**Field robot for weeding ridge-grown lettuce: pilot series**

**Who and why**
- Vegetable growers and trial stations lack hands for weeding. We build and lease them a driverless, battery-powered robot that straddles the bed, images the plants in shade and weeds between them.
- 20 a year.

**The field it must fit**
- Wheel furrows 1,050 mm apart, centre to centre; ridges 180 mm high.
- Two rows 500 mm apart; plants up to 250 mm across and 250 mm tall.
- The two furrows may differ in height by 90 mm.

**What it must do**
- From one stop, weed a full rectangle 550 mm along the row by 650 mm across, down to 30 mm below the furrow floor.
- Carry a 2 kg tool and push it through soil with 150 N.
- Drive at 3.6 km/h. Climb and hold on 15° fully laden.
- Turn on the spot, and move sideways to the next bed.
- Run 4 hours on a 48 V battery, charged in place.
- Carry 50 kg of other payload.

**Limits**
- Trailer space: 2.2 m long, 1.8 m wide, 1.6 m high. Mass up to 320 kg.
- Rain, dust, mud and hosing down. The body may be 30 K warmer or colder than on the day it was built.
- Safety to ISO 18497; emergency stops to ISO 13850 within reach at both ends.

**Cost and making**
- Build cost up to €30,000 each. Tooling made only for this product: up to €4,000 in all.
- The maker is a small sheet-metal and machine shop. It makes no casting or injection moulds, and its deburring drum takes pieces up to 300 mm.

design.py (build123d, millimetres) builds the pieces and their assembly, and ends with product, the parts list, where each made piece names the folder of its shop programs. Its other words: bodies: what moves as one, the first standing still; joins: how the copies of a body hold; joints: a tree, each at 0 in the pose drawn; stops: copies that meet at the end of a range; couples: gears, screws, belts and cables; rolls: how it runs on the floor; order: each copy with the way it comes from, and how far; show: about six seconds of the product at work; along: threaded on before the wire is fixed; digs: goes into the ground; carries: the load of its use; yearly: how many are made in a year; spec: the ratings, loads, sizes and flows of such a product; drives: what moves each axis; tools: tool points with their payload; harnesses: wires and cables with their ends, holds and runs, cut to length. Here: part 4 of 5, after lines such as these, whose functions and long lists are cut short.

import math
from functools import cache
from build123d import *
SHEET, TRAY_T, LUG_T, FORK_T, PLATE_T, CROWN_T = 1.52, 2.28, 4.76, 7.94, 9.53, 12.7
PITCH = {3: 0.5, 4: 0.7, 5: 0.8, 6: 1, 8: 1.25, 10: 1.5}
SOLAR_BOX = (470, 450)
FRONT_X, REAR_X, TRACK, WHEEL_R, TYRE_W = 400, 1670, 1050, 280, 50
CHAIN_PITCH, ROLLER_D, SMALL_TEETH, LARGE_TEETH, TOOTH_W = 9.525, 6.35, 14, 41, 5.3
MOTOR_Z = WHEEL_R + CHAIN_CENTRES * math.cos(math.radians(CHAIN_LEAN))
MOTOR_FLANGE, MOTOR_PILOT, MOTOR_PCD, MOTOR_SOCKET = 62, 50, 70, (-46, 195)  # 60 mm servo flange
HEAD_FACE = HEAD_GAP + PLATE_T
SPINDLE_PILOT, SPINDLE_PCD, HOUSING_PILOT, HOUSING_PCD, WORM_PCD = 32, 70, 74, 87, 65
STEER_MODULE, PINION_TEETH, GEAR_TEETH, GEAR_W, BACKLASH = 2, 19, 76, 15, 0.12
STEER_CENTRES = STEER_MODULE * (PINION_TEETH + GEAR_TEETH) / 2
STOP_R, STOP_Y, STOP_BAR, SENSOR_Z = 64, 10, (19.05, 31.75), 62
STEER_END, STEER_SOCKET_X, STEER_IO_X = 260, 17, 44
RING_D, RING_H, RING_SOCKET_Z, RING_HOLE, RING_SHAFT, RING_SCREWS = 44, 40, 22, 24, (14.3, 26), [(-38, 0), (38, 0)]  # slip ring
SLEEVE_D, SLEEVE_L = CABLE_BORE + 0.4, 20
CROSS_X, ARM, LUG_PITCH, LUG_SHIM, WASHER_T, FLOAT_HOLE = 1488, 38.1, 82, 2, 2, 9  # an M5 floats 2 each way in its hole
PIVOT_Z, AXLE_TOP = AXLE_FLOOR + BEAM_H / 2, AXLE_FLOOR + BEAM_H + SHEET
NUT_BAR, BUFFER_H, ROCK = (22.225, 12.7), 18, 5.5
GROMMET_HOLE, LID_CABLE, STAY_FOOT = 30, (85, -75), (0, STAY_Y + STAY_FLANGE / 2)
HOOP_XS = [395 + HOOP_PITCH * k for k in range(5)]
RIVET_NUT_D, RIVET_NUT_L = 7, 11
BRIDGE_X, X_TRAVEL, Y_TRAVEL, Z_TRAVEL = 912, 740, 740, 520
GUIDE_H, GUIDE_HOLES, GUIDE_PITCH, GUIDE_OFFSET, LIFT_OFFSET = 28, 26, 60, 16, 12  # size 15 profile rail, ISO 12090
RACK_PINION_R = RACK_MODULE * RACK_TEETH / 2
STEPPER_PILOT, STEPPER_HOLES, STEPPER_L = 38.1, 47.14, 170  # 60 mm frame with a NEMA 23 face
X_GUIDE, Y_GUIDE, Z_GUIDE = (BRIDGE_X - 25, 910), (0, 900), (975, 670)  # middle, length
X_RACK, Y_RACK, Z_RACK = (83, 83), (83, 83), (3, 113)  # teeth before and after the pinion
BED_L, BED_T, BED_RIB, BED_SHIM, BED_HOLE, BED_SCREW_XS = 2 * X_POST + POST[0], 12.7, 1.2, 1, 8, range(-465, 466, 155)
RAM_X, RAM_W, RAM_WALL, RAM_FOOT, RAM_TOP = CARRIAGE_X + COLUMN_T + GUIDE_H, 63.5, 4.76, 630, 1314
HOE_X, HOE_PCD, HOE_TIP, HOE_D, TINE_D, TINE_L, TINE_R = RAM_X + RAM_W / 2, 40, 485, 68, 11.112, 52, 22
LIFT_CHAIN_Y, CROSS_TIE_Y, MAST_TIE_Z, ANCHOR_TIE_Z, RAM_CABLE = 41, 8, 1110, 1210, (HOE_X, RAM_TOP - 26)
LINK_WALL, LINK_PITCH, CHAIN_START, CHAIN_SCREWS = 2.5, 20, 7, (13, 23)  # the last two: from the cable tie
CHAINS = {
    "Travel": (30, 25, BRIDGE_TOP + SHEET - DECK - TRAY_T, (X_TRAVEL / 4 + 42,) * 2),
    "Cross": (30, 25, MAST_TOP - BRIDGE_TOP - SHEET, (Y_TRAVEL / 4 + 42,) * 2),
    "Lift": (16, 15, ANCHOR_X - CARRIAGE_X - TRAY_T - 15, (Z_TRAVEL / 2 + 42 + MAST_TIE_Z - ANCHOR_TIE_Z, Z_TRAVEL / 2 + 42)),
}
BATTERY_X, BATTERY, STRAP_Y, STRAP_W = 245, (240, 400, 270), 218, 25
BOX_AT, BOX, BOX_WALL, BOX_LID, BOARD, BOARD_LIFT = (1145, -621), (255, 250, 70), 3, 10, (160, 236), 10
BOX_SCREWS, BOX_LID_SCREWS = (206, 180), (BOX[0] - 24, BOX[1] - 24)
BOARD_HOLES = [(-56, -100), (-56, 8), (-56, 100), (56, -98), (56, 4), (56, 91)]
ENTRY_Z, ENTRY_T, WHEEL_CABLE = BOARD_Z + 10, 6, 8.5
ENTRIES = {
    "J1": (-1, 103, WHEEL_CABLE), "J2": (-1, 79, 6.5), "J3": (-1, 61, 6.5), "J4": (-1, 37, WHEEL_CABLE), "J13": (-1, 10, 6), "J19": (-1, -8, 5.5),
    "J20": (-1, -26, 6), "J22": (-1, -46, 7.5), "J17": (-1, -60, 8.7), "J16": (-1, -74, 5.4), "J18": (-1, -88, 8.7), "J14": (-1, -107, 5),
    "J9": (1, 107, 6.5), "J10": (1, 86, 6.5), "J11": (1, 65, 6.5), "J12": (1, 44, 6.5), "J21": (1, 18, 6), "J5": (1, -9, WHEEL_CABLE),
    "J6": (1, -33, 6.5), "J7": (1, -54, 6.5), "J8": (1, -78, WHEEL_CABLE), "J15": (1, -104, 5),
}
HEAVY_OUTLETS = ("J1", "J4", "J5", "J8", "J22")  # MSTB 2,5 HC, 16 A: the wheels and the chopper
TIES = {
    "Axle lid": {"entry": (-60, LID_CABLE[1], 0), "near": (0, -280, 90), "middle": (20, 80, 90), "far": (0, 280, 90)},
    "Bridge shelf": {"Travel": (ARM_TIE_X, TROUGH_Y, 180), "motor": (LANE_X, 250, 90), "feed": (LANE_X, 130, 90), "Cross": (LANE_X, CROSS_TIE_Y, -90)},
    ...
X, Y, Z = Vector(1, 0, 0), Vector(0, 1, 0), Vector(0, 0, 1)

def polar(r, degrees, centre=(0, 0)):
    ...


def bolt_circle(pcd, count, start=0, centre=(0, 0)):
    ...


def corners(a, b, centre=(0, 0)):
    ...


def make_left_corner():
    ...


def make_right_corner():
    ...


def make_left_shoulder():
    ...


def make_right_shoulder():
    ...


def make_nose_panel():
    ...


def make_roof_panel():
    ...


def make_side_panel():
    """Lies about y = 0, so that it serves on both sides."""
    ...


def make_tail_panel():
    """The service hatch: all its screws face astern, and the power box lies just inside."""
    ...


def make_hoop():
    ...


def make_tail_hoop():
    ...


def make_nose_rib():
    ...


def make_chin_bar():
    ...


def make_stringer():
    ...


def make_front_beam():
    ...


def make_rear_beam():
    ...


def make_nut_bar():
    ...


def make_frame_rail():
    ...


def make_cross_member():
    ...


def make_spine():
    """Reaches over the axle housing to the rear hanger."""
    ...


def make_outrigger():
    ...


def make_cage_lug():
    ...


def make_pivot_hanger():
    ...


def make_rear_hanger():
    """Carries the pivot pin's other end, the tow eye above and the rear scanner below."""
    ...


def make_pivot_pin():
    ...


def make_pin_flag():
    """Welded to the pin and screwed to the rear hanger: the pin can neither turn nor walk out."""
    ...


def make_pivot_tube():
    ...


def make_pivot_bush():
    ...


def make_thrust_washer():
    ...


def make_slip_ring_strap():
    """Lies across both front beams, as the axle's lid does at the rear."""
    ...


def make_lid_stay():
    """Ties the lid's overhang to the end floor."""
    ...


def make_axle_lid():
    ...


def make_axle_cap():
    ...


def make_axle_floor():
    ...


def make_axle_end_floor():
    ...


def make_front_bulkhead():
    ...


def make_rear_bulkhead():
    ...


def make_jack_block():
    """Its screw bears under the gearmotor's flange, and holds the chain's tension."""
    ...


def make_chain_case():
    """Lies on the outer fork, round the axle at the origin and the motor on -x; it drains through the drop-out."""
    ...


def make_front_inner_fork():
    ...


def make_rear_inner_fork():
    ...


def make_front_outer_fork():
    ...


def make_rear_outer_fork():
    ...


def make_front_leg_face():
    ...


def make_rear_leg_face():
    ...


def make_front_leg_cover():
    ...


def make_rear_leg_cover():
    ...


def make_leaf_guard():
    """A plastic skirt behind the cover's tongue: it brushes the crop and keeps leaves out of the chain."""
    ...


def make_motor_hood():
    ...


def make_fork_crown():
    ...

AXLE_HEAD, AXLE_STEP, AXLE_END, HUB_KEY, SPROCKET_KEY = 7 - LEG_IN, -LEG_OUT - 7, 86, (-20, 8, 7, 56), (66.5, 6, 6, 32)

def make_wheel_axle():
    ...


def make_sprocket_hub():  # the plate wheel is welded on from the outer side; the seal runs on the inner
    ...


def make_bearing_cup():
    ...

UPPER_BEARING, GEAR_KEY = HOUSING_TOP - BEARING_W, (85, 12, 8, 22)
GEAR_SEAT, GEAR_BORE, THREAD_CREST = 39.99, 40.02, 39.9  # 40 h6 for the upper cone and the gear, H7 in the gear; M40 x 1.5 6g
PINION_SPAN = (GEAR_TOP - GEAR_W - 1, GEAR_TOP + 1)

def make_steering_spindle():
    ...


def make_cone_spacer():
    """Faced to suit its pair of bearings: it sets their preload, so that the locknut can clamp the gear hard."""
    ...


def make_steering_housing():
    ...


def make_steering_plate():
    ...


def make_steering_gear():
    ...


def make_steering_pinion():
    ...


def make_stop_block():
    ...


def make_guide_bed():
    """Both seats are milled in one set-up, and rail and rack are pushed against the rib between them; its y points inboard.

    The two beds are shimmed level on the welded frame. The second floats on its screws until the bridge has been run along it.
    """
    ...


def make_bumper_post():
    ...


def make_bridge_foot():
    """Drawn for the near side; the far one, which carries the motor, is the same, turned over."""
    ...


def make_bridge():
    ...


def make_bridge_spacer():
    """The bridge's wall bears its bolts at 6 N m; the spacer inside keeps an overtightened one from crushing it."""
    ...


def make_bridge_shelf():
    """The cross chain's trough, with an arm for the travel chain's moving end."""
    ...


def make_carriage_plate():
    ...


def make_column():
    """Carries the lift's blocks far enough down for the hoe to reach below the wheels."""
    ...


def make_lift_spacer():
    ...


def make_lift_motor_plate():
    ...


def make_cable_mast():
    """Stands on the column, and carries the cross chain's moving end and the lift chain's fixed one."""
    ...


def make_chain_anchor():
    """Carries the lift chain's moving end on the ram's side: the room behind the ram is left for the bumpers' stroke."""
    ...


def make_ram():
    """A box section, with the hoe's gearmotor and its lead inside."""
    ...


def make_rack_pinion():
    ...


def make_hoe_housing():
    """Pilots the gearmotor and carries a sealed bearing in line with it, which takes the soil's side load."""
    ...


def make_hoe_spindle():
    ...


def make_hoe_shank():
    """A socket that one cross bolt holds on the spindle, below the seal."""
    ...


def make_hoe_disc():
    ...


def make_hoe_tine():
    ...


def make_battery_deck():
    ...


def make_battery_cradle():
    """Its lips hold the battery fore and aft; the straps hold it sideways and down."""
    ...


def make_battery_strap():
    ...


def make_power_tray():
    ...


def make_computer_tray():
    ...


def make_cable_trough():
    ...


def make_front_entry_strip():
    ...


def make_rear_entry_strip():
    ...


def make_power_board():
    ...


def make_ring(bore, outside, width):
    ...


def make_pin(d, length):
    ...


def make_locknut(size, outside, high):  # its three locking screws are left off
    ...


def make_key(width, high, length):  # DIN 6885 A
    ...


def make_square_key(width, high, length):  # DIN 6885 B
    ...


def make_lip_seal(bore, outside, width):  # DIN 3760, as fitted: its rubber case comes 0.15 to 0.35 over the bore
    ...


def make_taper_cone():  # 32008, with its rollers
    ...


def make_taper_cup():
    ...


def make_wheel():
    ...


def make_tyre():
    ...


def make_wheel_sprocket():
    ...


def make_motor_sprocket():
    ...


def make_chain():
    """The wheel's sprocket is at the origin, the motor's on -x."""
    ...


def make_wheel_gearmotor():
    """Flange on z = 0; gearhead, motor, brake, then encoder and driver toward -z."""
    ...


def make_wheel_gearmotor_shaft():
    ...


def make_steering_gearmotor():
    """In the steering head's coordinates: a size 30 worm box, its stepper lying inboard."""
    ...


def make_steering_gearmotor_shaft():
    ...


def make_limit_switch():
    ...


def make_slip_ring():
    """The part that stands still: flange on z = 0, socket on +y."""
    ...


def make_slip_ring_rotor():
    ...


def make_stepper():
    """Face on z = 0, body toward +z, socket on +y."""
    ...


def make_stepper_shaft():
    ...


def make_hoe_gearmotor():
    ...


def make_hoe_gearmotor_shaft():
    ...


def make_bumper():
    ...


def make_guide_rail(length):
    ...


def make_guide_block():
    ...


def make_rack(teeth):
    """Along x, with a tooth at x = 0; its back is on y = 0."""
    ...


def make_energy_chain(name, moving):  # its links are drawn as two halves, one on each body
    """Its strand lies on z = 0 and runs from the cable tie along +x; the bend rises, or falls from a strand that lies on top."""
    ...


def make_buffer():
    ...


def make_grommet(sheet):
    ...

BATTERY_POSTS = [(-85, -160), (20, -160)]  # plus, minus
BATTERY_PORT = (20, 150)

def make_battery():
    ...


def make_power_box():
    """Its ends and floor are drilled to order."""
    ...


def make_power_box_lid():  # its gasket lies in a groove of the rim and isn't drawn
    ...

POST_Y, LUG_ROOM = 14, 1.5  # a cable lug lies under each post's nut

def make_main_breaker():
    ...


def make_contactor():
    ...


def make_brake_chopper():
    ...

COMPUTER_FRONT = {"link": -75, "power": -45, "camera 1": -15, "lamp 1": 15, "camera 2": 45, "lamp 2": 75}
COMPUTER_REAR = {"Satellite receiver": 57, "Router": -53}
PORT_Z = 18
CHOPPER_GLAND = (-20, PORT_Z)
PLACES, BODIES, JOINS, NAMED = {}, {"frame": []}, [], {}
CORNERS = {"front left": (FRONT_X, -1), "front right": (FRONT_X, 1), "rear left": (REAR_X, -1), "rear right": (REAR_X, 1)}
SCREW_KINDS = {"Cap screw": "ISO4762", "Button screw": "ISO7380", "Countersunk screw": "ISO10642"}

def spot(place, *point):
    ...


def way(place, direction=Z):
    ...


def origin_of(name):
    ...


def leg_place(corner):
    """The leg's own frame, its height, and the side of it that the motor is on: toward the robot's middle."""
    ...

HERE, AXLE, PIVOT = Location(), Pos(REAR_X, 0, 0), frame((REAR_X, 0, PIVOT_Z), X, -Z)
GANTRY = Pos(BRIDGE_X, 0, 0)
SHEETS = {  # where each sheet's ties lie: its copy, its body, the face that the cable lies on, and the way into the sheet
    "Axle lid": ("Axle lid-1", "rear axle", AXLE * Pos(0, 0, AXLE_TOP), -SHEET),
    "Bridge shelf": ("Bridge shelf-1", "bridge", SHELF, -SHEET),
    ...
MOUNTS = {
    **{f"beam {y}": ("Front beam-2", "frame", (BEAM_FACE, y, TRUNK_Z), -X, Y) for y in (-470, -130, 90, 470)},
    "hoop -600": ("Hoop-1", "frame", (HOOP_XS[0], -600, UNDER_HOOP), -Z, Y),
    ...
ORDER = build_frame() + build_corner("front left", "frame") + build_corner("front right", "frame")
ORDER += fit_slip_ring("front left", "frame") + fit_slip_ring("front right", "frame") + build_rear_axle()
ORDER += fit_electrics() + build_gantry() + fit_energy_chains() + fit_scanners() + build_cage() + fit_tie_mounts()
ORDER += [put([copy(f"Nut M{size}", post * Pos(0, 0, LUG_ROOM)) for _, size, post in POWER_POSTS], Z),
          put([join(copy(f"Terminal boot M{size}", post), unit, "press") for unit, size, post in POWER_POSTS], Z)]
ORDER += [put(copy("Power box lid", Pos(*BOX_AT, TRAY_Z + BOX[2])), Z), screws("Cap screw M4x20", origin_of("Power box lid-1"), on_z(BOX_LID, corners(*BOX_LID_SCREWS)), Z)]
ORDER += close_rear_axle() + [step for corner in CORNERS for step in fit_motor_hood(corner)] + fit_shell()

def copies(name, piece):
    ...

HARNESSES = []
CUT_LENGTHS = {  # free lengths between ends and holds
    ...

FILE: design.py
    "Gantry": {"shelf to travel": 190, "arm to shelf": 200, "shelf to bridge": 120.5, "bridge to cross fixed": 122.5, "cross moving to cross": 390,
        "cross moving to down": 220, "cross moving to mast": 210, "ram to hoe": 550, "down to column": 140, "column to foot": 100.5,
        "foot to lift": 260, "long moving to arm": 120, "front to long fixed": 209, "rear to front": 161, "entry to rear": 181,
        "tail 380 to entry": 215, "tail 130 to tail 380": 251, "tail -120 to tail 130": 251, "tail -370 to tail -120": 251, "tray to tail -370": 210,
        "J9 entry to tray": 130, "J10 entry to tray": 125, "J11 entry to tray": 130, "J12 entry to tray": 135, "J12 to J12 entry": 41,
        "J11 to J11 entry": 41, "J10 to J10 entry": 41, "J9 to J9 entry": 41, "long fixed to long moving": 691, "cross fixed to cross moving": 650,
        "mast to ram": 661},
    "Chopper lead": {"J22 entry to chopper": 170, "J22 to J22 entry": 41},
    "Front left leg": {"ring to bush": 89, "bush to motor": 220},
    "Front left limits": {"motor to cw": 185, "drive to motor": 180, "motor to ccw": 225},
    "Front right leg": {"ring to bush": 89, "bush to motor": 220},
    "Front right limits": {"motor to cw": 185, "drive to motor": 180, "motor to ccw": 225},
    "Rear left leg": {"ring to bush": 89, "bush to motor": 155},
    "Rear left limits": {"motor to cw": 185, "drive to motor": 180, "motor to ccw": 225},
    "Rear right leg": {"ring to bush": 89, "bush to motor": 155},
    "Rear right limits": {"motor to cw": 185, "drive to motor": 180, "motor to ccw": 225},
    "Battery lead": {"plus to breaker": 425},
    "Breaker lead": {"breaker to contactor": 140},
    "Main feed": {"J17 to J17 entry": 45, "J17 entry to box": 135, "J18 entry to box": 130, "J16 entry to box": 130, "box to tray": 281,
        "tray to deck": 251, "deck to contactor": 180, "deck to coil": 120, "deck to logic": 265, "deck to minus": 655, "J16 to J16 entry": 43,
        "J18 to J18 entry": 45},
    "Nose stop": {"hoop -600 to button": 565, "front stop to hoop -600": 300,
        "hoop to front stop": 415, "nose to hoop": 231, "J14 entry to nose": 145, "J14 to J14 entry": 41},
    "Tail stop": {"rear stop to button": 435, "stop to rear stop": 305, "J15 entry to stop": 100, "J15 to J15 entry": 41},
    "Vision": {"left to camera 1": 295, "right to left": 381, "left to lamp 1": 285, "out to right": 345, "deck to out": 235, "out to camera 2": 355,
        "out to lamp 2": 265, "tray to deck": 275, "camera 1 port to tray": 145, "lamp 1 port to tray": 135, "camera 2 port to tray": 135,
        "lamp 2 port to tray": 145},
    "Antennas": {"tail -380 to left": 265, "tail 20 to tail -380": 401, "tail 420 to tail 20": 401, "hoop to tail 420": 565, "tray to hoop": 255,
        "hoop to right": 390, "hoop to radio": 315, "left port to tray": 80, "right port to tray": 90, "radio port to tray": 105},
    "Receiver lead": {"computer to unit": 90},
    "Router lead": {"computer to unit": 86},
    "Solar": {"panel to hoop": 405, "hoop to charger": 245},
    "Charge": {"battery to tap": 130, "tap to fork": 225, "tap to fuses": 315, "fork to socket": 355, "fork to charger": 305},
}
WIRED_AFTER = NAMED[list(MOUNTS)[-1]]


def tied(sheet, name, d):
    (on, _, face, depth), (u, v, angle) = SHEETS[sheet], TIES[sheet][name]
    rise = d / 2 + 0.3 + LINK_WALL * (name in CHAINS)
    return {"tie": NAMED.get((sheet, name), on), "at": spot(face, u, v, math.copysign(rise, -depth)), "along": way(face, (*polar(1, angle), 0))}


def mounted(name, d):
    _, _, point, out, along = MOUNTS[name]
    return {"tie": NAMED[name], "at": Vector(point) + out * (5.3 + d / 2), "along": along}


def end(on, by, at, out, **more):
    """A socket or terminal, given in its piece's own coordinates. All studs stand upright."""
    more |= {"row": Z} if by.startswith("ring") else {}
    return {"on": on, "by": by, "at": spot(origin_of(on), *at), "out": way(origin_of(on), out), **more}


def cable(kind, d, a, b, cores=(), pins=range(1, 9)):
    listed = [[net, str(pin), str(pin), colour, amps] for pin, (net, colour, amps) in zip(pins, cores)]
    return {"kind": kind, "d": d, "from": a, "to": b, **({"cores": listed} if cores else {})}


def drive_cores(net, amps):
    return [(net, "red", amps), ("GND", "black", amps), ("CANH", "white 0.34 mm2", 0.05), ("CANL", "blue 0.34 mm2", 0.05)]


def wheel_cable(net, a, b):
    return cable("5x2.5 robot cable with a twisted CAN pair", WHEEL_CABLE, a, b, [*drive_cores(net, 9.6), ("RELEASE", "grey 0.34 mm2", 0.01)])


def drive_cable(ref, to):  # only the two power cores have the size in a cable's name
    net, d = "DRIVE" + ref[1:], ENTRIES[ref][2]
    return wheel_cable(net, ref, to) if d == WHEEL_CABLE else cable("4x0.75 robot cable with a twisted CAN pair", d, ref, to, drive_cores(net, 2))


def wrapped(*via):
    return {"via": via, "cover": "spiral"}


def harness(name, ends, holds, runs, cables=(), wires=(), after=WIRED_AFTER):
    """A run that names a board connector goes through its hole in the entry strip. Free lengths come from CUT_LENGTHS."""
    laid = []
    for run in runs:
        run = run if isinstance(run, dict) else {"via": run}
        stops, via = list(run["via"]), []
        if stops[0] in ENTRIES:
            ref = stops[0]
            side, y, _ = ENTRIES[ref]
            ends[ref] = {"board": "Power board-1", "ref": ref, "out": X * side, "fitted_in_place": True, "keyed": "coding pins, and each cable's own entry hole", **ends.get(ref, {})}
            ends[ref] |= {"amps": 16} if ref in HEAVY_OUTLETS else {}
            holds[ref + " entry"] = {"by": ("Front" if side < 0 else "Rear") + " entry strip-1", "at": (BOX_AT[0] + side * (BOX[0] + ENTRY_T) / 2, BOX_AT[1] + y, ENTRY_Z), "along": X}
            stops.insert(1, ref + " entry")
        named = [stop for stop in stops if isinstance(stop, str)]
        lengths = {a: CUT_LENGTHS.get(name, {}).get(f"{a} to {b}", 0) for a, b in zip(named, named[1:])}
        for stop in stops[:-1]:
            via += [stop, lengths[stop]] if isinstance(stop, str) else [stop]
        laid.append({**run, "via": via + stops[-1:]})
    HARNESSES.append({"name": name, "after": after, "ends": ends, "holds": holds, "runs": laid, "cables": list(cables), "wires": list(wires)})


def chained(*via):
    return {"via": via, "chain": True}


def corner_ends(corner):
    side = corner.split()[1]
    return {side + " wheel": end(NAMED[corner, "ring"], "M12 power 5", (0, RING_D / 2 + 8, RING_SOCKET_Z), Y),
            side + " steering": end(NAMED[corner, "steering motor"], "M12 4", (STEER_SOCKET_X, STEER_END + 8, HEAD_FACE + 29), Y)}


def scanner_cable(ref, *contact):
    cores = [("+12V", "red", 0.6), ("GND", "black", 0.6), ("CANH", "white", 0.05), ("CANL", "blue", 0.05), (contact[0], "green", 0.3), (contact[1], "yellow", 0.3)]
    return cable("6x0.25 cable, twisted pairs", 6, ref, "scanner", cores)


def on_gantry(*points):
    return [spot(GANTRY, *p) for p in points]


harness("Front drives", {**corner_ends("front left"), **corner_ends("front right"), "scanner": end("Obstacle scanner-1", "M12 8", (38, 0, -15), X),
                         "signals": end("Computer-1", "M12 8", (-93, COMPUTER_FRONT["link"], PORT_Z), -X), "supply": end("Computer-1", "M12 power 2", (-93, COMPUTER_FRONT["power"], PORT_Z), -X)},
        {"box": tied("Power tray", "drives", 24), "tray": tied("Power tray", "front", 24), "near": mounted("beam -470", 21.5), "left": mounted("beam -130", 21.5),
         "right": mounted("beam 90", 18), "far": mounted("beam 470", 16), "link": tied("Computer tray", "link", 11.5)},
        [*[[ref, "box"] for ref in ("J1", "J2", "J3", "J4", "J13", "J19", "J20")],
         wrapped("box", "tray", (530, -590, 880), (510, -590, 810), "near", "left", "right", "far"),
         ["tray", (530, -610, 885), (480, -690, 860), (415, -690, 855), "left wheel"],
         ["left", (490, -70, 785), (430, -90, 775), "left steering"], ["left", (490, -30, 765), (420, 0, 735), "scanner"], ["right", (450, 150, 780), "right steering"],
         ["far", (515, 590, 795), (480, 690, 830), (415, 690, 855), "right wheel"],
         ["far", (505, 565, 800), (510, 595, 855), (555, 588, 890), "link", "signals"], ["link", "supply"]],
        [drive_cable("J1", "left wheel"), drive_cable("J2", "left steering"), drive_cable("J3", "right steering"), drive_cable("J4", "right wheel"), scanner_cable("J20", "STOP_C", "STOP_D"),
         cable("6x0.25 cable, twisted pairs", 6, "J13", "signals", [("+12V", "red", 0.01), ("READY", "black", 0.01), ("CANH", "white", 0.05), ("CANL", "blue", 0.05), ("ENABLE", "green", 0.01), ("START", "yellow", 0.01)]),
         cable("2x0.75 cable", 5.5, "J19", "supply", [("VLOGIC", "red", 2.2), ("GND", "black", 2.2)])])

LID_HOLE = Vector(REAR_X + LID_CABLE[0], LID_CABLE[1], AXLE_TOP)
harness("Rear drives", {**corner_ends("rear left"), **corner_ends("rear right"), "scanner": end("Obstacle scanner-2", "M12 8", (38, 0, -15), X, exit=Z)},
        {"tray": tied("Power tray", "rear", 21.5), "rail": mounted("axle -410", 21.5), "tail": mounted("axle -250", 21.5), "axle": tied("Axle lid", "entry", 20),
         **{name: tied("Axle lid", name, WHEEL_CABLE) for name in ("near", "middle", "far")}, "fork": {"at": LID_HOLE - Z * 12, "along": Z},
         **{name: mounted(name, 6) for name in ("spine 1600", "spine 1760", "stern")}},
        [*[[ref, "tray"] for ref in ("J5", "J6", "J7", "J8", "J21")],
         wrapped("tray", (1490, -560, 897), "rail", "tail", (1525, -130, 890), (1545, -80, 810), "axle"),
         ["axle", (1665, -130, 775), "near", "left wheel"], ["axle", (1680, -20, 775), "middle", "far", "right wheel"],
         ["axle", LID_HOLE + (-40, 0, 48), "fork", LID_HOLE + (-5, -35, -58), "left steering"], ["fork", LID_HOLE + (-10, 40, -60), "right steering"],
         ["tail", (1500, -80, 895), (1540, -10, 892), "spine 1600", "spine 1760", (1870, 45, 890), (1905, 25, 860), "stern", "scanner"]],
        [drive_cable("J5", "left wheel"), drive_cable("J6", "left steering"), drive_cable("J7", "right steering"), drive_cable("J8", "right wheel"), scanner_cable("J21", "STOP_D", "RUN")])

harness("Gantry", {"travel": end(NAMED["tool travel", "motor"], "M12 4", (0, 38, STEPPER_L - 15), Y), "cross": end(NAMED["tool cross", "motor"], "M12 4", (0, 38, STEPPER_L - 15), Y),
                   "lift": end(NAMED["tool lift", "motor"], "M12 4", (0, 38, STEPPER_L - 15), Y, exit=Y), "hoe": end("Hoe gearmotor-1", "M12 4", (0, 0, 158), Z, fitted_in_place=True)},
        {"tray": tied("Power tray", "gantry", 17.5), **{f"tail {y}": mounted(f"gantry {y}", 17.5) for y in (-370, -120, 130, 380)},
         **{name: tied("Cable trough", name, 17.5) for name in ("entry", "rear", "front")}, "long fixed": tied("Cable trough", "Travel", 17),
         "long moving": tied("Bridge shelf", "Travel", 17), "arm": mounted("shelf", 19), "shelf": tied("Bridge shelf", "motor", 17.5), "bridge": tied("Bridge shelf", "feed", 15.5),
         "cross fixed": tied("Bridge shelf", "Cross", 15), "cross moving": tied("Mast top", "Cross", 15), "mast": tied("Cable mast", "Lift", 6.5), "ram": tied("Chain anchor", "Lift", 6.5),
         "down": tied("Cable mast", "motor", 6.5), "column": mounted("column 980", 6.5), "foot": mounted("column 880", 6.5)},
        [*[[ref, "tray"] for ref in ("J9", "J10", "J11", "J12")],
         wrapped("tray", (1465, -470, 897), "tail -370", "tail -120", "tail 130", "tail 380", (1455, 490, 897), "entry", "rear", "front", "long fixed"),
         chained("long fixed", "long moving"),
         wrapped("long moving", "arm", "shelf", "bridge", "cross fixed"), ["shelf", *on_gantry((-60, 215, 1068)), "travel"],
         chained("cross fixed", "cross moving"),
         ["cross moving", *on_gantry((-35, 70, 1180), (60, 100, 1190), (170, 85, 1160)), "cross"],
         ["cross moving", *on_gantry((-35, 50, 1178), (10, 30, 1185), (42, -3, 1165)), "down", "column", "foot", *on_gantry((35, -48, 815), (30, -90, 790)), "lift"],
         ["cross moving", *on_gantry((-30, 65, 1172), (30, 65, 1172)), "mast"], chained("mast", "ram"),
         ["ram", *on_gantry((HOE_X + 10, 58, 1265), (HOE_X, 30, RAM_CABLE[1]), (HOE_X, 0, 1250)), "hoe"]],
        [drive_cable("J9", "travel"), drive_cable("J10", "cross"), drive_cable("J11", "lift"), drive_cable("J12", "hoe")])

harness("Chopper lead", {"chopper": end("Brake chopper-1", "lead", (93, *CHOPPER_GLAND), X)}, {}, [["J22", "chopper"]],
        [cable("2x2.5 cable", 7.5, "J22", "chopper", [("CHOPPER", "red", 14), ("GND", "black", 14)])])

for corner in CORNERS:
    leg, top, hand = leg_place(corner)
    head = leg * Pos(0, 0, top)
    harness(corner.capitalize() + " leg", {"ring": end(NAMED[corner, "rotor"], "lead", (0, 0, -RING_SHAFT[1]), -Z),
                                           "motor": end(NAMED[corner, "motor"], "M12 power 5", (MOTOR_SOCKET[0], 0, -MOTOR_SOCKET[1]), Z, fitted_in_place=True)},
            {"bush": {"by": NAMED[corner, "bush"], "at": spot(head, 0, 0, SLEEVE_L / 2 - CROWN_T), "along": Z}},
            [["ring", "bush", spot(leg, hand * 8, 14, MOTOR_Z + 20), spot(leg, hand * 32, 55, MOTOR_Z), "motor"]],
            [wheel_cable("DRIVE", "ring", "motor")])
    switches = {name: end(NAMED[corner, "limit", s], "lead", (0, 0, 37), Z) for name, s in (("cw", -1), ("ccw", 1))}
    harness(corner.capitalize() + " limits", {**switches, "drive": end(NAMED[corner, "steering motor"], "M8 4", (STEER_IO_X, STEER_END + 8, SENSOR_Z), Y)},
            {"motor": {"tie": NAMED[corner, "tie"], "at": spot(origin_of(NAMED[corner, "tie"]), 0, 0, 7.2), "along": way(head, Y)}},
            [{"via": run, "cover": "sleeve"} for run in (["drive", spot(head, 22, 325, 68), spot(head, -8, 290, 64), "motor", spot(head, -55, 140, SENSOR_Z), "cw"],
                                                        ["motor", spot(head, -6, 158, 82), spot(head, 50, 141, 84), spot(head, 66, 110, 68), "ccw"])],
            wires=[wire for name, pin in (("cw", 2), ("ccw", 4)) for wire in (["+24V", "drive.1", name + ".1", "AWG26 brown", 0.02], ["0V", "drive.3", name + ".2", "AWG26 blue", 0.02],
                                                                             [name.upper(), f"drive.{pin}", name + ".3", "AWG26 black", 0.01])],
            after=NAMED[corner, "pinion"])

POST_TOP = BATTERY[2] + 6
harness("Battery lead", {"plus": end("Battery-1", "ring M8", (*BATTERY_POSTS[0], POST_TOP), -Y), "breaker": end("Main breaker-1", "ring M6", (0, POST_Y, 50), Y)}, {},
        [["plus", (160, -280, 1110), (168, -380, 975), "breaker"]], wires=[["BAT", "plus.1", "breaker.1", "25 mm2 red flex", 58]])
harness("Breaker lead", {"breaker": end("Main breaker-1", "ring M6", (0, -POST_Y, 50), -Y), "contactor": end("Contactor-1", "ring M6", (0, POST_Y, 65), Y)}, {},
        [["breaker", "contactor"]], wires=[["MAIN", "breaker.1", "contactor.1", "25 mm2 red flex", 55]])
# each lug on J17 and J18 (DIN 46234 5-25) lies under the terminal's own M5 screw, which isn't drawn
harness("Main feed", {**{ref: {"by": "ring M5", "mm2": 25} for ref in ("J17", "J18")}, "contactor": end("Contactor-1", "ring M6", (0, -POST_Y, 65), X),
                      "minus": end("Battery-1", "ring M8", (*BATTERY_POSTS[1], POST_TOP), -Y), "coil": end("Contactor-1", "Deutsch 2", (32, 0, 35), X, row=Y),
                      "logic": end("Main breaker-1", "spade 6.3", (30, 0, 30), X)},
        {"box": tied("Power tray", "lugs", 18), "tray": tied("Power tray", "feed", 18), "deck": tied("Battery deck", "feed", 18)},
        [["J17", "box"], ["J18", "box"], {"via": ["J16", "box"], "cover": "sleeve"}, {"via": ["box", "tray", "deck"], "cover": "braid"},
         ["deck", "contactor"], ["deck", "coil"], ["deck", (270, -600, 905), "logic"], ["deck", (290, -620, 930), (265, -330, 1080), "minus"]],
        wires=[["+48V", "contactor.1", "J17.1", "25 mm2 red flex", 55], ["GND", "minus.1", "J18.1", "25 mm2 black flex", 58], ["VBAT", "logic.1", "J16.1", "0.75 mm2 orange", 2.7],
               ["COIL_P", "coil.1", "J16.2", "0.75 mm2 yellow", 0.2], ["COIL_N", "coil.2", "J16.3", "0.75 mm2 grey", 0.2]])

for name, ref, button, nets, holds, run in (
    ("Nose stop", "J14", "Stop button-2", ("+12V", "STOP_A", "STOP_B", "GND"), ("front stop", "hoop -600"),
     ["nose", "hoop", (500, -735, 915), (410, -745, 1020), "front stop", (HOOP_XS[0], -715, 1275), "hoop -600", (300, -530, 1210), (150, -455, 1010)]),
    ("Tail stop", "J15", "Stop button-1", ("STOP_A", "STOP_C", "COIL_N", "STOP_B"), ("rear stop",), ["stop", (1420, -730, 930), (1330, -745, 1020), "rear stop", (1370, -640, 1235)]),
):
    holds = {hold: mounted(hold, 5) for hold in holds} | {hold: tied("Power tray", hold, 5) for hold in TIES["Power tray"] if hold in run}
    harness(name, {"button": end(button, "M8 4", (0, 0, -40), -Z)}, holds, [[ref, *run, "button"]],
            [cable("4x0.34 cable", 5, ref, "button", [(net, colour, 0.3) for net, colour in zip(nets, ("brown", "white", "blue", "black"))])])

LAMP_PINS = (1, 3)  # plus and 0 V on an M8 (IEC 61076-2-104) or M12 (IEC 61076-2-101) socket
VISION = {"camera 1": end("Crop camera-1", "M12 8", (0, 0, 63), Z), "lamp 1": end("Crop lamp-1", "M8 3", (0, 0, 38), Z),
          "camera 2": end("Crop camera-2", "M12 8", (0, 0, 63), Z), "lamp 2": end("Crop lamp-2", "M8 3", (0, 0, 38), Z)}
harness("Vision", {**VISION, **{name + " port": end("Computer-1", "M12 4" if "lamp" in name else "M12 8", (-93, COMPUTER_FRONT[name], PORT_Z), -X, keyed="coloured rings") for name in VISION}},
        {"tray": tied("Computer tray", "vision", 15), "deck": tied("Battery deck", "vision", 15), "out": tied("Battery deck", "out", 16), "right": tied("Battery deck", "right", 13), "left": tied("Battery deck", "left", 9)},
        [*[[name + " port", "tray"] for name in VISION], wrapped("tray", "deck", "out", (90, 380, 892), "right"), ["right", (108, 0, 892), "left"],
         ["left", (85, -270, 960), (105, -265, 1040), "camera 1"], ["left", (90, -300, 920), (140, -335, 990), "lamp 1"],
         ["out", (115, 400, 960), (140, 310, 1040), "camera 2"], ["out", (125, 410, 930), (160, 360, 990), "lamp 2"]],
        [cable("2x0.34 cable", 4.5, name + " port", name, [("LAMP", "brown", 0.25), ("0V", "blue", 0.25)], LAMP_PINS) if "lamp" in name else cable("Cat6", 6, name + " port", name) for name in VISION])

AERIALS = {"left": ("Antenna-1", "Satellite receiver-1", -15), "right": ("Antenna-2", "Satellite receiver-1", 15), "radio": ("Aerial-1", "Router-1", 20)}
harness("Antennas", {**{name: end(top, "SMA", *(((-63, 0, 7), -X) if name == "radio" else ((0, 0, -20), -Z))) for name, (top, _, _) in AERIALS.items()},
                     **{name + " port": end(unit, "SMA", (38, y, PORT_Z), X, keyed="coloured rings") for name, (_, unit, y) in AERIALS.items()}},
        {"tray": tied("Computer tray", "aerials", 6), "hoop": mounted("aerials", 6), **{f"tail {y}": mounted(f"tail {y}", 5) for y in (-380, 20, 420)}},
        [*[[name + " port", "tray"] for name in AERIALS], ["tray", (1305, 705, 950), "hoop", (1400, 670, 1230), (1580, 520, 1300), "tail 420", "tail 20", "tail -380"],
         ["hoop", (1380, 670, 1215), (1495, 580, 1270), "right"], ["tail -380", (1530, -550, 1265), "left"], ["hoop", (1325, 725, 1250), (1365, 672, 1325), "radio"]],
        [cable("RG316 coax", 2.6, name + " port", name) for name in AERIALS])

for name, unit, kind, d in (("Receiver lead", "Satellite receiver", "USB cable", 4), ("Router lead", "Router", "Cat6", 6)):
    harness(name, {"computer": end("Computer-1", "M12 8", (93, COMPUTER_REAR[unit], PORT_Z), X), "unit": end(unit + "-1", "M12 8", (-34, 0, PORT_Z), -X)}, {},
            [["computer", "unit"]], [cable(kind, d, "computer", "unit")])

harness("Solar", {"panel": end("Solar laminate-1", "M12 power 2", (*SOLAR_BOX, -18), -Z), "charger": end("Solar charger-1", "M12 power 2", (30, 0, 48), Z)}, {"hoop": mounted("solar", 7)},
        [["panel", (450, 520, 1225), (400, 700, 1230), "hoop", (350, 700, 1060), "charger"]], [cable("2x1.5 cable", 7, "panel", "charger", [("PV", "red", 8.3), ("PV_RETURN", "black", 8.3)])])
harness("Charge", {"battery": end("Battery-1", "M17 4", (*BATTERY_PORT, BATTERY[2] + 8), Z), "charger": end("Solar charger-1", "M12 power 2", (-30, 0, 48), Z, keyed="pin and socket inserts"),
                   "socket": end("Charge socket-1", "solder", (0, 0, -28), -Z, row=X), "fuses": end("Charge fuse holder-1", "Deutsch 4", (0, 0, 44), Z, row=Y)},
        {"tap": {"at": (268, 260, 1240), "along": (0, 1, -1)}, "fork": {"at": (235, 440, 1140), "along": Y}},
        [{"via": run, "cover": "braid"} for run in (["battery", "tap", "fork", (135, 575, 1050), "socket"], ["tap", (282, 315, 1120), "fuses"], ["fork", (240, 600, 1090), "charger"])],
        wires=[wire for to, pin, amps in (("socket", 1, 10), ("charger", 3, 4)) for wire in (
            ["CHARGE", f"battery.{pin}", f"fuses.{pin}", "1.5 mm2 red", amps], [to.upper(), f"fuses.{pin + 1}", to + ".1", "1.5 mm2 red", amps],
            ["GND", f"battery.{pin + 1}", to + ".2", "1.5 mm2 black", amps])])


# ---------------------------------------------------------------- parts list, axes and drives

BLUE, NAVY, WHITE = "#0a5cb8 paint", "#0b1f6b paint", "#e4e6e6 plastic"
MADE = [
    (["Left corner", "Right corner", "Left shoulder", "Right shoulder", "Leaf guard"], "ASA", WHITE),
    (["Nose panel", "Roof panel", "Side panel", "Tail panel", "Axle lid", "Axle cap", "Front leg cover", "Rear leg cover"], "aluminium 5052-H32", BLUE),
    (["Front leg face", "Rear leg face", "Axle floor", "Axle end floor"], "aluminium 5052-H32", NAVY),
    (["Front inner fork", "Rear inner fork", "Front outer fork", "Rear outer fork", "Fork crown"], "aluminium 6061-T6", NAVY),
    (["Motor hood"], "PA12", NAVY),
    (["Chain case"], "PA12", "black plastic"),
    (["Hoop", "Tail hoop", "Nose rib", "Chin bar", "Stringer"], "aluminium 6063-T6", "aluminium"),
    (["Front beam", "Rear beam", "Frame rail", "Cross member", "Spine", "Outrigger", "Cage lug"], "mild steel S235", "dark grey paint"),
    (["Pivot hanger", "Rear hanger", "Pivot tube"], "structural steel S355", "dark grey paint"),
    (["Sprocket hub", "Pivot pin", "Pin flag"], "structural steel S355", "zinc steel"),
    (["Nut bar"], "mild steel S235", "zinc steel"),
    (["Pivot bush"], "phosphor bronze", "bronze"),
    (["Wheel axle", "Steering spindle", "Steering gear", "Steering pinion", "Rack pinion"], "steel C45", "zinc steel"),
    (["Cone spacer"], "structural steel S355", "steel"),
    (["Bearing cup", "Front bulkhead", "Rear bulkhead", "Jack block", "Steering housing", "Steering plate", "Stop block", "Guide bed", "Bumper post", "Bridge foot", "Bridge",
      "Bridge spacer", "Carriage plate", "Column", "Lift spacer", "Lift motor plate", "Ram", "Hoe housing"], "aluminium 6061-T6", "aluminium"),
    (["Bridge shelf", "Cable mast", "Chain anchor", "Battery deck", "Power tray", "Computer tray", "Cable trough", "Slip ring strap", "Lid stay", "Battery cradle", "Battery strap"], "aluminium 5052-H32", "aluminium"),
    (["Hoe spindle", "Hoe shank", "Hoe disc", "Hoe tine", "Thrust washer"], "stainless steel 304", "stainless steel"),
    (["Front entry strip", "Rear entry strip"], "rubber EPDM", "black rubber"),
    (["Power board"], "FR4", "green plastic"),
]


def thread(d, start, end, pitch=None, male=False):
    return {"male": male, "d": d, "pitch": pitch or PITCH[d], "from": start, "to": end}


def tapped(d, points, z0, z1, male=False):
    return [thread(d, (*p, z0), (*p, z1), male=male) for p in points]


def bought(what, finish, grams, threads=None, material=None):
    entry = {"bought": what, "finish": finish, "grams": grams, "threads": threads, "material": material}
    return {key: value for key, value in entry.items() if value}


WHEEL = "spoked wheel ISO 457, laced to order on a keyed tricycle hub, with knobbed tyre 22 x 1.95"
WHEEL_DRIVE = "sealed IP65 servo gearmotor 48 V 400 W 3000 rpm, planetary 30:1 giving 34 N m at a shaft with a 3 kN output bearing, 1.5 N m spring brake with hand release, encoder and CANopen driver with a torque-off input that closes the brake"
STEERING_DRIVE = "sealed IP65 worm gearmotor size 30, 15:1, closed-loop stepper 48 V 2 N m with absolute encoder and CANopen driver"
GANTRY_DRIVE = "sealed IP65 closed-loop stepper motor 48 V 3 N m with keyed shaft, 3 N m spring brake, absolute encoder and CANopen driver"
LIFT_DRIVE = "sealed IP65 closed-loop stepper motor 48 V 4.5 N m with keyed shaft, 3 N m spring brake, absolute encoder and CANopen driver"
HOE_DRIVE = "sealed IP65 brushless servo gearmotor 48 V 60 W, 30:1, with encoder and CANopen driver"
WHEEL_BEARING, SPINDLE_BEARING = "sealed ball bearing 6205-2RS, 25 x 52 x 15", "sealed ball bearing 6903-2RS, 17 x 30 x 7"
SLIP_RING = "sealed IP65 capsule slip ring 60 V, 2 x 20 A, a CAN pair and a signal ring, with M12 power socket and rotor lead"
TAPER, DARK, STEEL = "taper roller bearing 32008, 40 x 68 x 19", "black paint", "steel"
BLOCK_THREADS = tapped(4, corners(GUIDE_HOLES, GUIDE_HOLES), GUIDE_H, GUIDE_H - 6)
POSTS = [(0, -POST_Y), (0, POST_Y)]
PANEL_THREAD = [thread(22, (0, 0, 0), (0, 0, -14), 1, True)]
ANTENNA_THREAD = [thread(12, (0, 0, 0), (0, 0, -12), 1, True)]
BOUGHT = {
    "Wheel": bought(WHEEL, "stainless steel", 1350, material="aluminium 6061-T6"),

    "Tyre": bought(WHEEL, "black rubber", 850, material="rubber"),
    "Wheel gearmotor": bought(WHEEL_DRIVE, DARK, 3100, tapped(5, bolt_circle(MOTOR_PCD, 4, 45), 0, -11)),
    "Wheel gearmotor shaft": bought(WHEEL_DRIVE, STEEL, 90),
    "Wheel sprocket": bought("weld-on plate wheel 06B-1, 41 teeth, bored 32 and drilled 6 x 13", "zinc steel", 430, material="mild steel S235"),
    "Motor sprocket": bought("sprocket 06B-1, 14 teeth, finished to bore 14 with keyway and to 16.7 long", "zinc steel", 100, [thread(5, (0, -15, 10), (0, -7, 10))]),
    "Chain": bought("roller chain 06B-1, 96 links, nickel plated", STEEL, 375),
    "Wheel bearing inner": bought(WHEEL_BEARING, STEEL, 45),
    "Wheel bearing outer": bought(WHEEL_BEARING, STEEL, 85),
    "Axle seal": bought("shaft seal DIN 3760 AS 32 x 42 x 7", "black rubber", 8, material="rubber NBR"),
    "Hub key": bought("parallel key DIN 6885 A 8 x 7 x 56", STEEL, 24),
    "Sprocket key": bought("parallel key DIN 6885 A 6 x 6 x 32", STEEL, 9),
    "Gear key": bought("parallel key DIN 6885 B 12 x 8, cut to 22", STEEL, 17),
    "Axle washer": bought("large washer ISO 7093 M8", "stainless steel", 6),
    "Large washer M6": bought("large washer ISO 7093 M6", "stainless steel", 3),
    "Lock washer M8": bought("ribbed lock washer M8, 8.4 x 13 x 0.8", "stainless steel", 0.5),
    "Lock washer M6": bought("ribbed lock washer M6, 6.4 x 10 x 0.7", "stainless steel", 0.3),
    "Steering bearing cone": bought(TAPER, STEEL, 190),
    "Steering bearing cup": bought(TAPER, STEEL, 85),
    "Steering seal": bought("shaft seal DIN 3760 AS 50 x 68 x 8", "black rubber", 20, material="rubber NBR"),
    "Steering gearmotor": bought(STEERING_DRIVE, DARK, 2300, tapped(6, bolt_circle(WORM_PCD, 4, 45, (0, STEER_CENTRES)), HEAD_FACE, HEAD_FACE + 13)),
    "Steering gearmotor shaft": bought(STEERING_DRIVE, STEEL, 120, tapped(6, [(0, 0)], PINION_SPAN[1] - 0.5, PINION_SPAN[1] - 14)),
    "Limit switch": bought("inductive proximity sensor M8 x 1, 10-30 V, PNP", "stainless steel", 15, [thread(8, (0, 0, 0), (0, 0, STOP_BAR[1] - 0.5), 1, True)]),
    "Stop pin": bought("hardened dowel pin ISO 8734 10 m6 x 40", STEEL, 25, material="bearing steel 100Cr6"),
    "Spindle locknut": bought("slotted locknut KMK 8, M40 x 1.5, with locking screws", "zinc steel", 100, [thread(THREAD_CREST, (0, 0, 0), (0, 0, 11), 1.5)]),
    "Slip ring": bought(SLIP_RING, DARK, 130),
    "Slip ring rotor": bought(SLIP_RING, "aluminium", 30),
    "Drive sleeve": bought("rubber bush 14 x 22 x 20", "black rubber", 6, material="rubber EPDM"),
    "Cable bush": bought("rubber cable bush for an 8.5 cable in a 22 bore", "black rubber", 8, material="rubber EPDM"),
    "Buffer": bought("rubber buffer 38 x 18 with M6 stud", "black rubber", 30, tapped(6, [(0, 0)], 0, 12, True), "rubber NR"),
    "Grommet": bought("rubber grommet for a 30 hole in 1.5 sheet", "black rubber", 4, material="rubber EPDM"),
    "Ram grommet": bought("rubber grommet for a 30 hole in a 4.8 wall", "black rubber", 5, material="rubber EPDM"),
    "Bumper": bought("urethane bumper 18 x 20, 80 Shore A, with M5 stud, 5 J in 7 mm", "black rubber", 7, tapped(5, [(0, 0)], 0, -8, True), "TPU"),
    "Bed shim": bought("laminated peel shim 6.4 x 36 x 1", "stainless steel", 8),
    "Lug shim": bought("laminated peel shim 5.3 x 20 x 2", "stainless steel", 5),
    **{f"{name} rail": bought(f"linear guide HG15, rail {size[1]}", STEEL, round(1.45 * size[1])) for name, size in (("Travel", X_GUIDE), ("Cross", Y_GUIDE), ("Lift", Z_GUIDE))},
    **{f"{name} block": bought(f"linear guide HG15, rail {size[1]}", STEEL, 180, BLOCK_THREADS) for name, size in (("Travel", X_GUIDE), ("Cross", Y_GUIDE), ("Lift", Z_GUIDE))},
    **{f"{name} rack": bought(f"gear rack module 1.5, 15 x 15, {sum(teeth)} teeth", "zinc steel", round(7.4 * sum(teeth))) for name, teeth in (("Travel", X_RACK), ("Cross", Y_RACK), ("Lift", Z_RACK))},
    **{f"{name} energy chain {part} half": bought(f"energy chain {width} x {high}, bend radius {span / 2:.0f}, with end brackets", "black plastic", round(0.17 * width * high), material="PA6-GF30")
       for name, (width, high, span, _) in CHAINS.items() for part in ("fixed", "moving")},
    "Gantry motor": bought(GANTRY_DRIVE, DARK, 1450),
    "Gantry motor shaft": bought(GANTRY_DRIVE, STEEL, 40),
    "Lift motor": bought(LIFT_DRIVE, DARK, 2200),
    "Lift motor shaft": bought(LIFT_DRIVE, STEEL, 40),
    "Hoe gearmotor": bought(HOE_DRIVE, DARK, 1150, tapped(5, bolt_circle(HOE_PCD, 4, 45), 0, 10)),
    "Hoe gearmotor shaft": bought(HOE_DRIVE, STEEL, 60),
    "Battery": bought("sealed IP65 LiFePO4 battery 48 V 60 Ah, 15 cells, with 100 A BMS, protection and thermistors", "dark grey plastic", 26000, tapped(8, BATTERY_POSTS, BATTERY[2] + 6, BATTERY[2] + 20, True)),
    "Main breaker": bought("DC circuit breaker and isolator 60 V 80 A with a second pole of 5 A", "black plastic", 160, tapped(6, POSTS, 50, 62, True)),
    "Contactor": bought("sealed DC contactor 100 A, coil 12 V 2 W", "black plastic", 400, tapped(6, POSTS, 65, 77, True)),
    "Brake chopper": bought("potted IP65 brake chopper 56.5 V with 4 ohm resistor, 800 W peak and 150 W continuous, and thermal cut-out", "aluminium", 700),
    "Power box": bought("die-cast aluminium enclosure IP66 255 x 250 x 80", "aluminium", 1100, tapped(4, corners(*BOX_LID_SCREWS), BOX[2], BOX[2] - 14) + tapped(3, BOARD_HOLES, BOARD_LIFT, BOARD_LIFT - 7), "aluminium A380"),
    "Power box lid": bought("gasketed lid of the enclosure", "aluminium", 750, material="aluminium A380"),
    "Sealing washer": bought("bonded sealing washer M4", "stainless steel", 0.5),
    "Solar charger": bought("boost MPPT charge controller 48 V 8 A, fused, potted", "aluminium", 450),
    "Charge fuse holder": bought("sealed IP67 twin fuse holder with Deutsch socket, cartridges 10 x 38 gPV of 12 A and 6 A", "black plastic", 70),
    "Solar laminate": bought("semi-flexible solar panel 200 W 24 V with junction box", "#0c2c55 plastic", 3200),
    "Charge socket": bought("sealed charging socket 60 V 12 A, 22 mm", "black plastic", 30, PANEL_THREAD),
    "Stop button": bought("emergency stop button 22 mm, IP67, two NC contacts", "#c0201e plastic", 45, PANEL_THREAD),
    "Computer": bought("fanless vision computer IP67, 18-60 V 60 W, with CAN, PoE and lamp outputs", DARK, 2600),
    "Satellite receiver": bought("two-antenna RTK satellite and inertial receiver IP67, USB 5 V 2 W", "aluminium", 140),
    "Router": bought("LTE and Wi-Fi router IP67, PoE 5 W", "aluminium", 150),
    "Crop camera": bought("GigE camera IP67 with 6 mm lens, PoE 3 W", DARK, 160),
    "Crop lamp": bought("LED bar lamp 24 V 6 W, IP67", "aluminium", 150),
    "Obstacle scanner": bought("3D dome lidar safety scanner IP67, 360 x 90 degrees, 12 V 7 W, with CAN and a stop contact", "black plastic", 270),
    "Antenna": bought("helical GNSS antenna with SMA bulkhead", "black plastic", 40, ANTENNA_THREAD),
    "Aerial": bought("adhesive on-metal LTE antenna with SMA socket", "black plastic", 30),
    "Tie mount": bought("cable tie mount 20 x 20, for structural adhesive", "black plastic", 1, material="PA6"),
    "Large washer M5": bought("large washer DIN 9021 M5", "stainless steel", 1.5),
    "Thick washer M5": bought("thick washer DIN 7349 M5", "stainless steel", 2.4),
    "Bearing shield": bought("steel sealing ring for a 32008 bearing (Nilos AV)", "zinc steel", 8),
    "Grease nipple": bought("grease nipple DIN 71412 A M6", "zinc steel", 3, tapped(6, [(0, 0)], 0, -5.5, True)),
    "End stop": bought("stop buffer 10 x 12, urethane on a steel sleeve, for M4", "black plastic", 3),
    "Hoe bearing inner": bought(SPINDLE_BEARING, STEEL, 6),
    "Hoe bearing outer": bought(SPINDLE_BEARING, STEEL, 11),
    "Hoe seal": bought("shaft seal DIN 3760 AS 17 x 30 x 7", "black rubber", 5, material="rubber NBR"),
    "Spring pin": bought("spring pin ISO 8752 4 x 20", STEEL, 1.3, material="spring steel"),
    "Foam pad": bought("self-adhesive EPDM foam pad 25 x 80 x 6", "black rubber", 2, material="foam"),
    "Terminal boot M6": bought("insulating terminal boot for an M6 post", "black rubber", 6, material="rubber EPDM"),
    "Terminal boot M8": bought("insulating terminal boot for an M8 post", "black rubber", 6, material="rubber EPDM"),
    "Panel nut M22": bought("panel nut M22 x 1", "black plastic", 3, [thread(22, (0, 0, 0), (0, 0, 5), 1)]),
    "Antenna nut": {"bought": "ISO4035 M12x1"},
    "Nut M6": {"bought": "ISO4032 M6"},
    "Nut M8": {"bought": "ISO4032 M8"},
    "Locknut M5": {"bought": "ISO7040 M5"},
    "Panel stud": {"bought": "STUD M5x35", "finish": BLUE},
    "Rivet nut M5": bought("blind rivet nut M5, stainless, flush head", "stainless steel", 2, tapped(5, [(0, 0)], 4, RIVET_NUT_L)) | {"set": True},
    "Shell screw M5x16": {"bought": "ISO7380 M5x16", "finish": "#e4e6e6 paint"},
    "Clinch nut M4": {"bought": "CLINCH M4"},
    "Clinch nut M5": {"bought": "CLINCH M5"},
    "Set screw M5x6": {"bought": "ISO4026 M5x6"},
    "Tapping screw 4.2x9.5": {"bought": "TAPPING 4.2x9.5"},
    # every machine screw and set screw is ordered with a locking patch (DIN 267-28)
    **{name: {"bought": name.replace(kind, standard), "finish": "stainless steel"} for kind, standard in SCREW_KINDS.items() for name in PLACES if name.startswith(kind)},
}

# the axle has no drive: the ground under its two wheels sets it
JOINTS = [{"name": "axle rock", "type": "hinge", "on": "frame", "moves": "rear axle", "at": PIVOT.position, "axis": X, "range": [-ROCK, ROCK], "holds_by": "load"}]
COUPLES, DRIVES = [], []


def rotor_joint(name, on, shaft):
    JOINTS.append({"name": name, "type": "hinge", "on": on, "moves": name, "at": origin_of(shaft).position, "axis": way(origin_of(shaft))})


for corner, (x, side) in CORNERS.items():
    carrier, leg, wheel, steer = "frame" if x == FRONT_X else "rear axle", corner + " leg", corner + " wheel", corner + " steering"
    JOINTS.append({"name": steer, "type": "hinge", "on": carrier, "moves": leg, "at": (x, side * TRACK / 2, leg_place(corner)[1] + 48), "axis": Z, "range": [-90, 90]})
    JOINTS.append({"name": wheel, "type": "hinge", "on": leg, "moves": wheel, "at": (x, side * TRACK / 2, WHEEL_R), "axis": -Y})
    JOINTS.append({"name": wheel + " motor", "type": "hinge", "on": leg, "moves": wheel + " motor", "at": origin_of(NAMED[corner, "motor shaft"]).position, "axis": -Y})
    rotor_joint(steer + " pinion", carrier, NAMED[corner, "steering shaft"])
    COUPLES.append({"follows": steer + " pinion", "drive": steer, "ratio": -GEAR_TEETH / PINION_TEETH, "between": [NAMED[corner, "pinion"], NAMED[corner, "gear"]]})
    COUPLES.append({"follows": wheel + " motor", "drive": wheel, "ratio": LARGE_TEETH / SMALL_TEETH, "between": [NAMED[corner, "motor sprocket"], NAMED[corner, "sprocket"]], "belt": NAMED[corner, "chain"]})
    # 1.35 N m at 450 rpm x 15 x 4 x 0.75
    DRIVES.append({"joint": steer, "by": [NAMED[corner, "steering motor"], NAMED[corner, "steering shaft"]], "rated": 60, "peak": 80, "speed": 45})
    # geared for 3.6 km/h: rated torque climbs 15 degrees laden, and the brakes hold there; the driver limits the peak
    DRIVES.append({"joint": wheel, "by": [NAMED[corner, "motor"], NAMED[corner, "motor shaft"]], "rated": 94, "peak": 120, "speed": 205, "brake": True})

# The steered legs sweep the four corners of the gantry's field. The controller's limits cut these off at every height:
# beyond 310 of travel each way, the cross travel narrows evenly to 260 each side at the ends
# axis, rack, on, moves, its motor's body, direction, range, the pinion's sense, newtons rated and peak, mm a second; each brake holds 220 N
for axis, rack, on, moves, carrier, direction, span, sense, rated, peak, speed in (
    ("tool travel", "Travel", "frame", "bridge", "bridge", X, [-X_TRAVEL / 2, X_TRAVEL / 2], 1, 150, 220, 600),
    ("tool cross", "Cross", "bridge", "carriage", "carriage", Y, [-Y_TRAVEL / 2, Y_TRAVEL / 2], -1, 150, 220, 500),
    ("tool lift", "Lift", "carriage", "ram", "carriage", Z, [-Z_TRAVEL, 0], 1, 250, 320, 200),
):
    JOINTS.append({"name": axis, "type": "slide", "on": on, "moves": moves, "at": origin_of(rack + " block-1").position, "axis": direction, "range": span})
    rotor_joint(axis + " pinion", carrier, NAMED[axis, "shaft"])
    COUPLES.append({"follows": axis + " pinion", "drive": axis, "ratio": sense * math.degrees(1 / RACK_PINION_R), "between": [NAMED[axis, "pinion"], rack + " rack-1"]})
    DRIVES.append({"joint": axis, "by": [NAMED[axis, "motor"], NAMED[axis, "shaft"]], "rated": rated, "peak": peak, "speed": speed, "brake": True})
rotor_joint("hoe", "ram", "Hoe gearmotor shaft-1")
DRIVES.append({"joint": "hoe", "by": ["Hoe gearmotor-1", "Hoe gearmotor shaft-1"], "rated": 3, "peak": 6, "speed": 600})

SPOT_TURN = round(math.degrees(math.atan((REAR_X - FRONT_X) / TRACK)))

if __name__ == "__main__":
    assembly = Compound(children=[
        *copies("Left corner", make_left_corner()),  # Left corner
        *copies("Right corner", make_right_corner()),  # Right corner
        *copies("Left shoulder", make_left_shoulder()),  # Left shoulder
        *copies("Right shoulder", make_right_shoulder()),  # Right shoulder
        *copies("Leaf guard", make_leaf_guard()),  # Leaf guard
        *copies("Nose panel", make_nose_panel()),  # Nose panel
        *copies("Roof panel", make_roof_panel()),  # Roof panel
        *copies("Side panel", make_side_panel()),  # Side panel
        *copies("Tail panel", make_tail_panel()),  # Tail panel
        *copies("Axle lid", make_axle_lid()),  # Axle lid
        *copies("Axle cap", make_axle_cap()),  # Axle cap
        *copies("Front leg cover", make_front_leg_cover()),  # Front leg cover
        *copies("Rear leg cover", make_rear_leg_cover()),  # Rear leg cover
        *copies("Front leg face", make_front_leg_face()),  # Front leg face
        *copies("Rear leg face", make_rear_leg_face()),  # Rear leg face
        *copies("Axle floor", make_axle_floor()),  # Axle floor
        *copies("Axle end floor", make_axle_end_floor()),  # Axle end floor
        *copies("Front inner fork", make_front_inner_fork()),  # Front inner fork
        *copies("Rear inner fork", make_rear_inner_fork()),  # Rear inner fork
        *copies("Front outer fork", make_front_outer_fork()),  # Front outer fork
        *copies("Rear outer fork", make_rear_outer_fork()),  # Rear outer fork
        *copies("Fork crown", make_fork_crown()),  # Fork crown
        *copies("Motor hood", make_motor_hood()),  # Motor hood
        *copies("Chain case", make_chain_case()),  # Chain case
        *copies("Front bulkhead", make_front_bulkhead()),  # Front bulkhead
        *copies("Rear bulkhead", make_rear_bulkhead()),  # Rear bulkhead
        *copies("Jack block", make_jack_block()),  # Jack block
        *copies("Slip ring strap", make_slip_ring_strap()),  # Slip ring strap
        *copies("Lid stay", make_lid_stay()),  # Lid stay
        *copies("Cone spacer", make_cone_spacer()),  # Cone spacer
        *copies("Hoop", make_hoop()),  # Hoop
        *copies("Tail hoop", make_tail_hoop()),  # Tail hoop
        *copies("Nose rib", make_nose_rib()),  # Nose rib
        *copies("Chin bar", make_chin_bar()),  # Chin bar
        *copies("Stringer", make_stringer()),  # Stringer
        *copies("Front beam", make_front_beam()),  # Front beam
        *copies("Rear beam", make_rear_beam()),  # Rear beam
        *copies("Frame rail", make_frame_rail()),  # Frame rail
        *copies("Spine", make_spine()),  # Spine
        *copies("Cross member", make_cross_member()),  # Cross member
        *copies("Outrigger", make_outrigger()),  # Outrigger
        *copies("Cage lug", make_cage_lug()),  # Cage lug
        *copies("Pivot hanger", make_pivot_hanger()),  # Pivot hanger
        *copies("Rear hanger", make_rear_hanger()),  # Rear hanger
        *copies("Pivot pin", make_pivot_pin()),  # Pivot pin
        *copies("Pin flag", make_pin_flag()),  # Pin flag
        *copies("Pivot tube", make_pivot_tube()),  # Pivot tube
        *copies("Sprocket hub", make_sprocket_hub()),  # Sprocket hub
        *copies("Nut bar", make_nut_bar()),  # Nut bar
        *copies("Pivot bush", make_pivot_bush()),  # Pivot bush
        *copies("Wheel axle", make_wheel_axle()),  # Wheel axle
        *copies("Steering spindle", make_steering_spindle()),  # Steering spindle
        *copies("Steering gear", make_steering_gear()),  # Steering gear
        *copies("Steering pinion", make_steering_pinion()),  # Steering pinion
        *copies("Rack pinion", make_rack_pinion()),  # Rack pinion
        *copies("Bearing cup", make_bearing_cup()),  # Bearing cup
        *copies("Steering housing", make_steering_housing()),  # Steering housing
        *copies("Steering plate", make_steering_plate()),  # Steering plate
        *copies("Stop block", make_stop_block()),  # Stop block
        *copies("Bridge foot", make_bridge_foot()),  # Bridge foot
        *copies("Bridge", make_bridge()),  # Bridge
        *copies("Bridge spacer", make_bridge_spacer()),  # Bridge spacer
        *copies("Carriage plate", make_carriage_plate()),  # Carriage plate
        *copies("Ram", make_ram()),  # Ram
        *copies("Guide bed", make_guide_bed()),  # Guide bed
        *copies("Bumper post", make_bumper_post()),  # Bumper post
        *copies("Column", make_column()),  # Column
        *copies("Lift spacer", make_lift_spacer()),  # Lift spacer
        *copies("Lift motor plate", make_lift_motor_plate()),  # Lift motor plate
        *copies("Hoe spindle", make_hoe_spindle()),  # Hoe spindle
        *copies("Hoe housing", make_hoe_housing()),  # Hoe housing
        *copies("Bridge shelf", make_bridge_shelf()),  # Bridge shelf
        *copies("Cable mast", make_cable_mast()),  # Cable mast
        *copies("Chain anchor", make_chain_anchor()),  # Chain anchor
        *copies("Battery deck", make_battery_deck()),  # Battery deck
        *copies("Power tray", make_power_tray()),  # Power tray
        *copies("Computer tray", make_computer_tray()),  # Computer tray
        *copies("Cable trough", make_cable_trough()),  # Cable trough
        *copies("Battery cradle", make_battery_cradle()),  # Battery cradle
        *copies("Battery strap", make_battery_strap()),  # Battery strap
        *copies("Hoe shank", make_hoe_shank()),  # Hoe shank
        *copies("Hoe disc", make_hoe_disc()),  # Hoe disc
        *copies("Hoe tine", make_hoe_tine()),  # Hoe tine
        *copies("Thrust washer", make_thrust_washer()),  # Thrust washer
        *copies("Front entry strip", make_front_entry_strip()),  # Front entry strip
        *copies("Rear entry strip", make_rear_entry_strip()),  # Rear entry strip
        *copies("Power board", make_power_board()),  # Power board
        *copies("Wheel", make_wheel()),  # Wheel
        *copies("Tyre", make_tyre()),  # Tyre
        *copies("Wheel gearmotor", make_wheel_gearmotor()),  # Wheel gearmotor
        *copies("Wheel gearmotor shaft", make_wheel_gearmotor_shaft()),  # Wheel gearmotor shaft
        *copies("Wheel sprocket", make_wheel_sprocket()),  # Wheel sprocket
        *copies("Motor sprocket", make_motor_sprocket()),  # Motor sprocket
        *copies("Chain", make_chain()),  # Chain
        *copies("Wheel bearing inner", make_ring(25, 33.6, 15)),  # Wheel bearing inner
        *copies("Wheel bearing outer", make_ring(34.2, 52, 15)),  # Wheel bearing outer
        *copies("Axle seal", make_lip_seal(32, 42, 7)),  # Axle seal
        *copies("Hub key", make_key(*HUB_KEY[1:])),  # Hub key
        *copies("Sprocket key", make_key(*SPROCKET_KEY[1:])),  # Sprocket key
        *copies("Gear key", make_square_key(*GEAR_KEY[1:])),  # Gear key
        *copies("Axle washer", make_ring(8.4, 24, 2)),  # Axle washer
        *copies("Lock washer M8", make_ring(8.4, 13, 0.8)),  # Lock washer M8
        *copies("Lock washer M6", make_ring(6.4, 10, 0.7)),  # Lock washer M6
        *copies("Large washer M6", make_ring(6.4, 18, 1.6)),  # Large washer M6
        *copies("Steering bearing cone", make_taper_cone()),  # Steering bearing cone
        *copies("Steering bearing cup", make_taper_cup()),  # Steering bearing cup
        *copies("Steering seal", make_lip_seal(50, 68, 8)),  # Steering seal
        *copies("Steering gearmotor", make_steering_gearmotor()),  # Steering gearmotor
        *copies("Steering gearmotor shaft", make_steering_gearmotor_shaft()),  # Steering gearmotor shaft
        *copies("Limit switch", make_limit_switch()),  # Limit switch
        *copies("Stop pin", make_pin(10, 40)),  # Stop pin
        *copies("Spindle locknut", make_locknut(THREAD_CREST, 58, 11)),  # Spindle locknut
        *copies("Slip ring", make_slip_ring()),  # Slip ring
        *copies("Slip ring rotor", make_slip_ring_rotor()),  # Slip ring rotor
        *copies("Drive sleeve", make_ring(14, SLEEVE_D, SLEEVE_L)),  # Drive sleeve
        *copies("Cable bush", make_ring(WHEEL_CABLE - 1, SLEEVE_D, SLEEVE_L)),  # Cable bush
        *copies("Buffer", make_buffer()),  # Buffer
        *copies("Grommet", make_grommet(SHEET)),  # Grommet
        *copies("Ram grommet", make_grommet(RAM_WALL)),  # Ram grommet
        *copies("Bumper", make_bumper()),  # Bumper
        *copies("Bed shim", make_ring(6.4, 36, BED_SHIM)),  # Bed shim
        *copies("Lug shim", make_ring(5.3, 20, LUG_SHIM)),  # Lug shim
        *copies("Travel rail", make_guide_rail(X_GUIDE[1])),  # Travel rail
        *copies("Travel block", make_guide_block()),  # Travel block
        *copies("Travel rack", make_rack(X_RACK)),  # Travel rack
        *copies("Cross rail", make_guide_rail(Y_GUIDE[1])),  # Cross rail
        *copies("Cross block", make_guide_block()),  # Cross block
        *copies("Cross rack", make_rack(Y_RACK)),  # Cross rack
        *copies("Lift rail", make_guide_rail(Z_GUIDE[1])),  # Lift rail
        *copies("Lift block", make_guide_block()),  # Lift block
        *copies("Lift rack", make_rack(Z_RACK)),  # Lift rack
        *copies("Travel energy chain fixed half", make_energy_chain("Travel", False)),  # Travel energy chain fixed half
        *copies("Travel energy chain moving half", make_energy_chain("Travel", True)),  # Travel energy chain moving half
        *copies("Cross energy chain fixed half", make_energy_chain("Cross", False)),  # Cross energy chain fixed half
        *copies("Cross energy chain moving half", make_energy_chain("Cross", True)),  # Cross energy chain moving half
        *copies("Lift energy chain fixed half", make_energy_chain("Lift", False)),  # Lift energy chain fixed half
        *copies("Lift energy chain moving half", make_energy_chain("Lift", True)),  # Lift energy chain moving half
        *copies("Gantry motor", make_stepper()),  # Gantry motor
        *copies("Gantry motor shaft", make_stepper_shaft()),  # Gantry motor shaft
        *copies("Lift motor", make_stepper()),  # Lift motor
        *copies("Lift motor shaft", make_stepper_shaft()),  # Lift motor shaft
        *copies("Hoe gearmotor", make_hoe_gearmotor()),  # Hoe gearmotor
        *copies("Hoe gearmotor shaft", make_hoe_gearmotor_shaft()),  # Hoe gearmotor shaft
        *copies("Battery", make_battery()),  # Battery
        *copies("Main breaker", make_main_breaker()),  # Main breaker
        *copies("Contactor", make_contactor()),  # Contactor
        *copies("Brake chopper", make_brake_chopper()),  # Brake chopper
        *copies("Power box", make_power_box()),  # Power box
        *copies("Power box lid", make_power_box_lid()),  # Power box lid
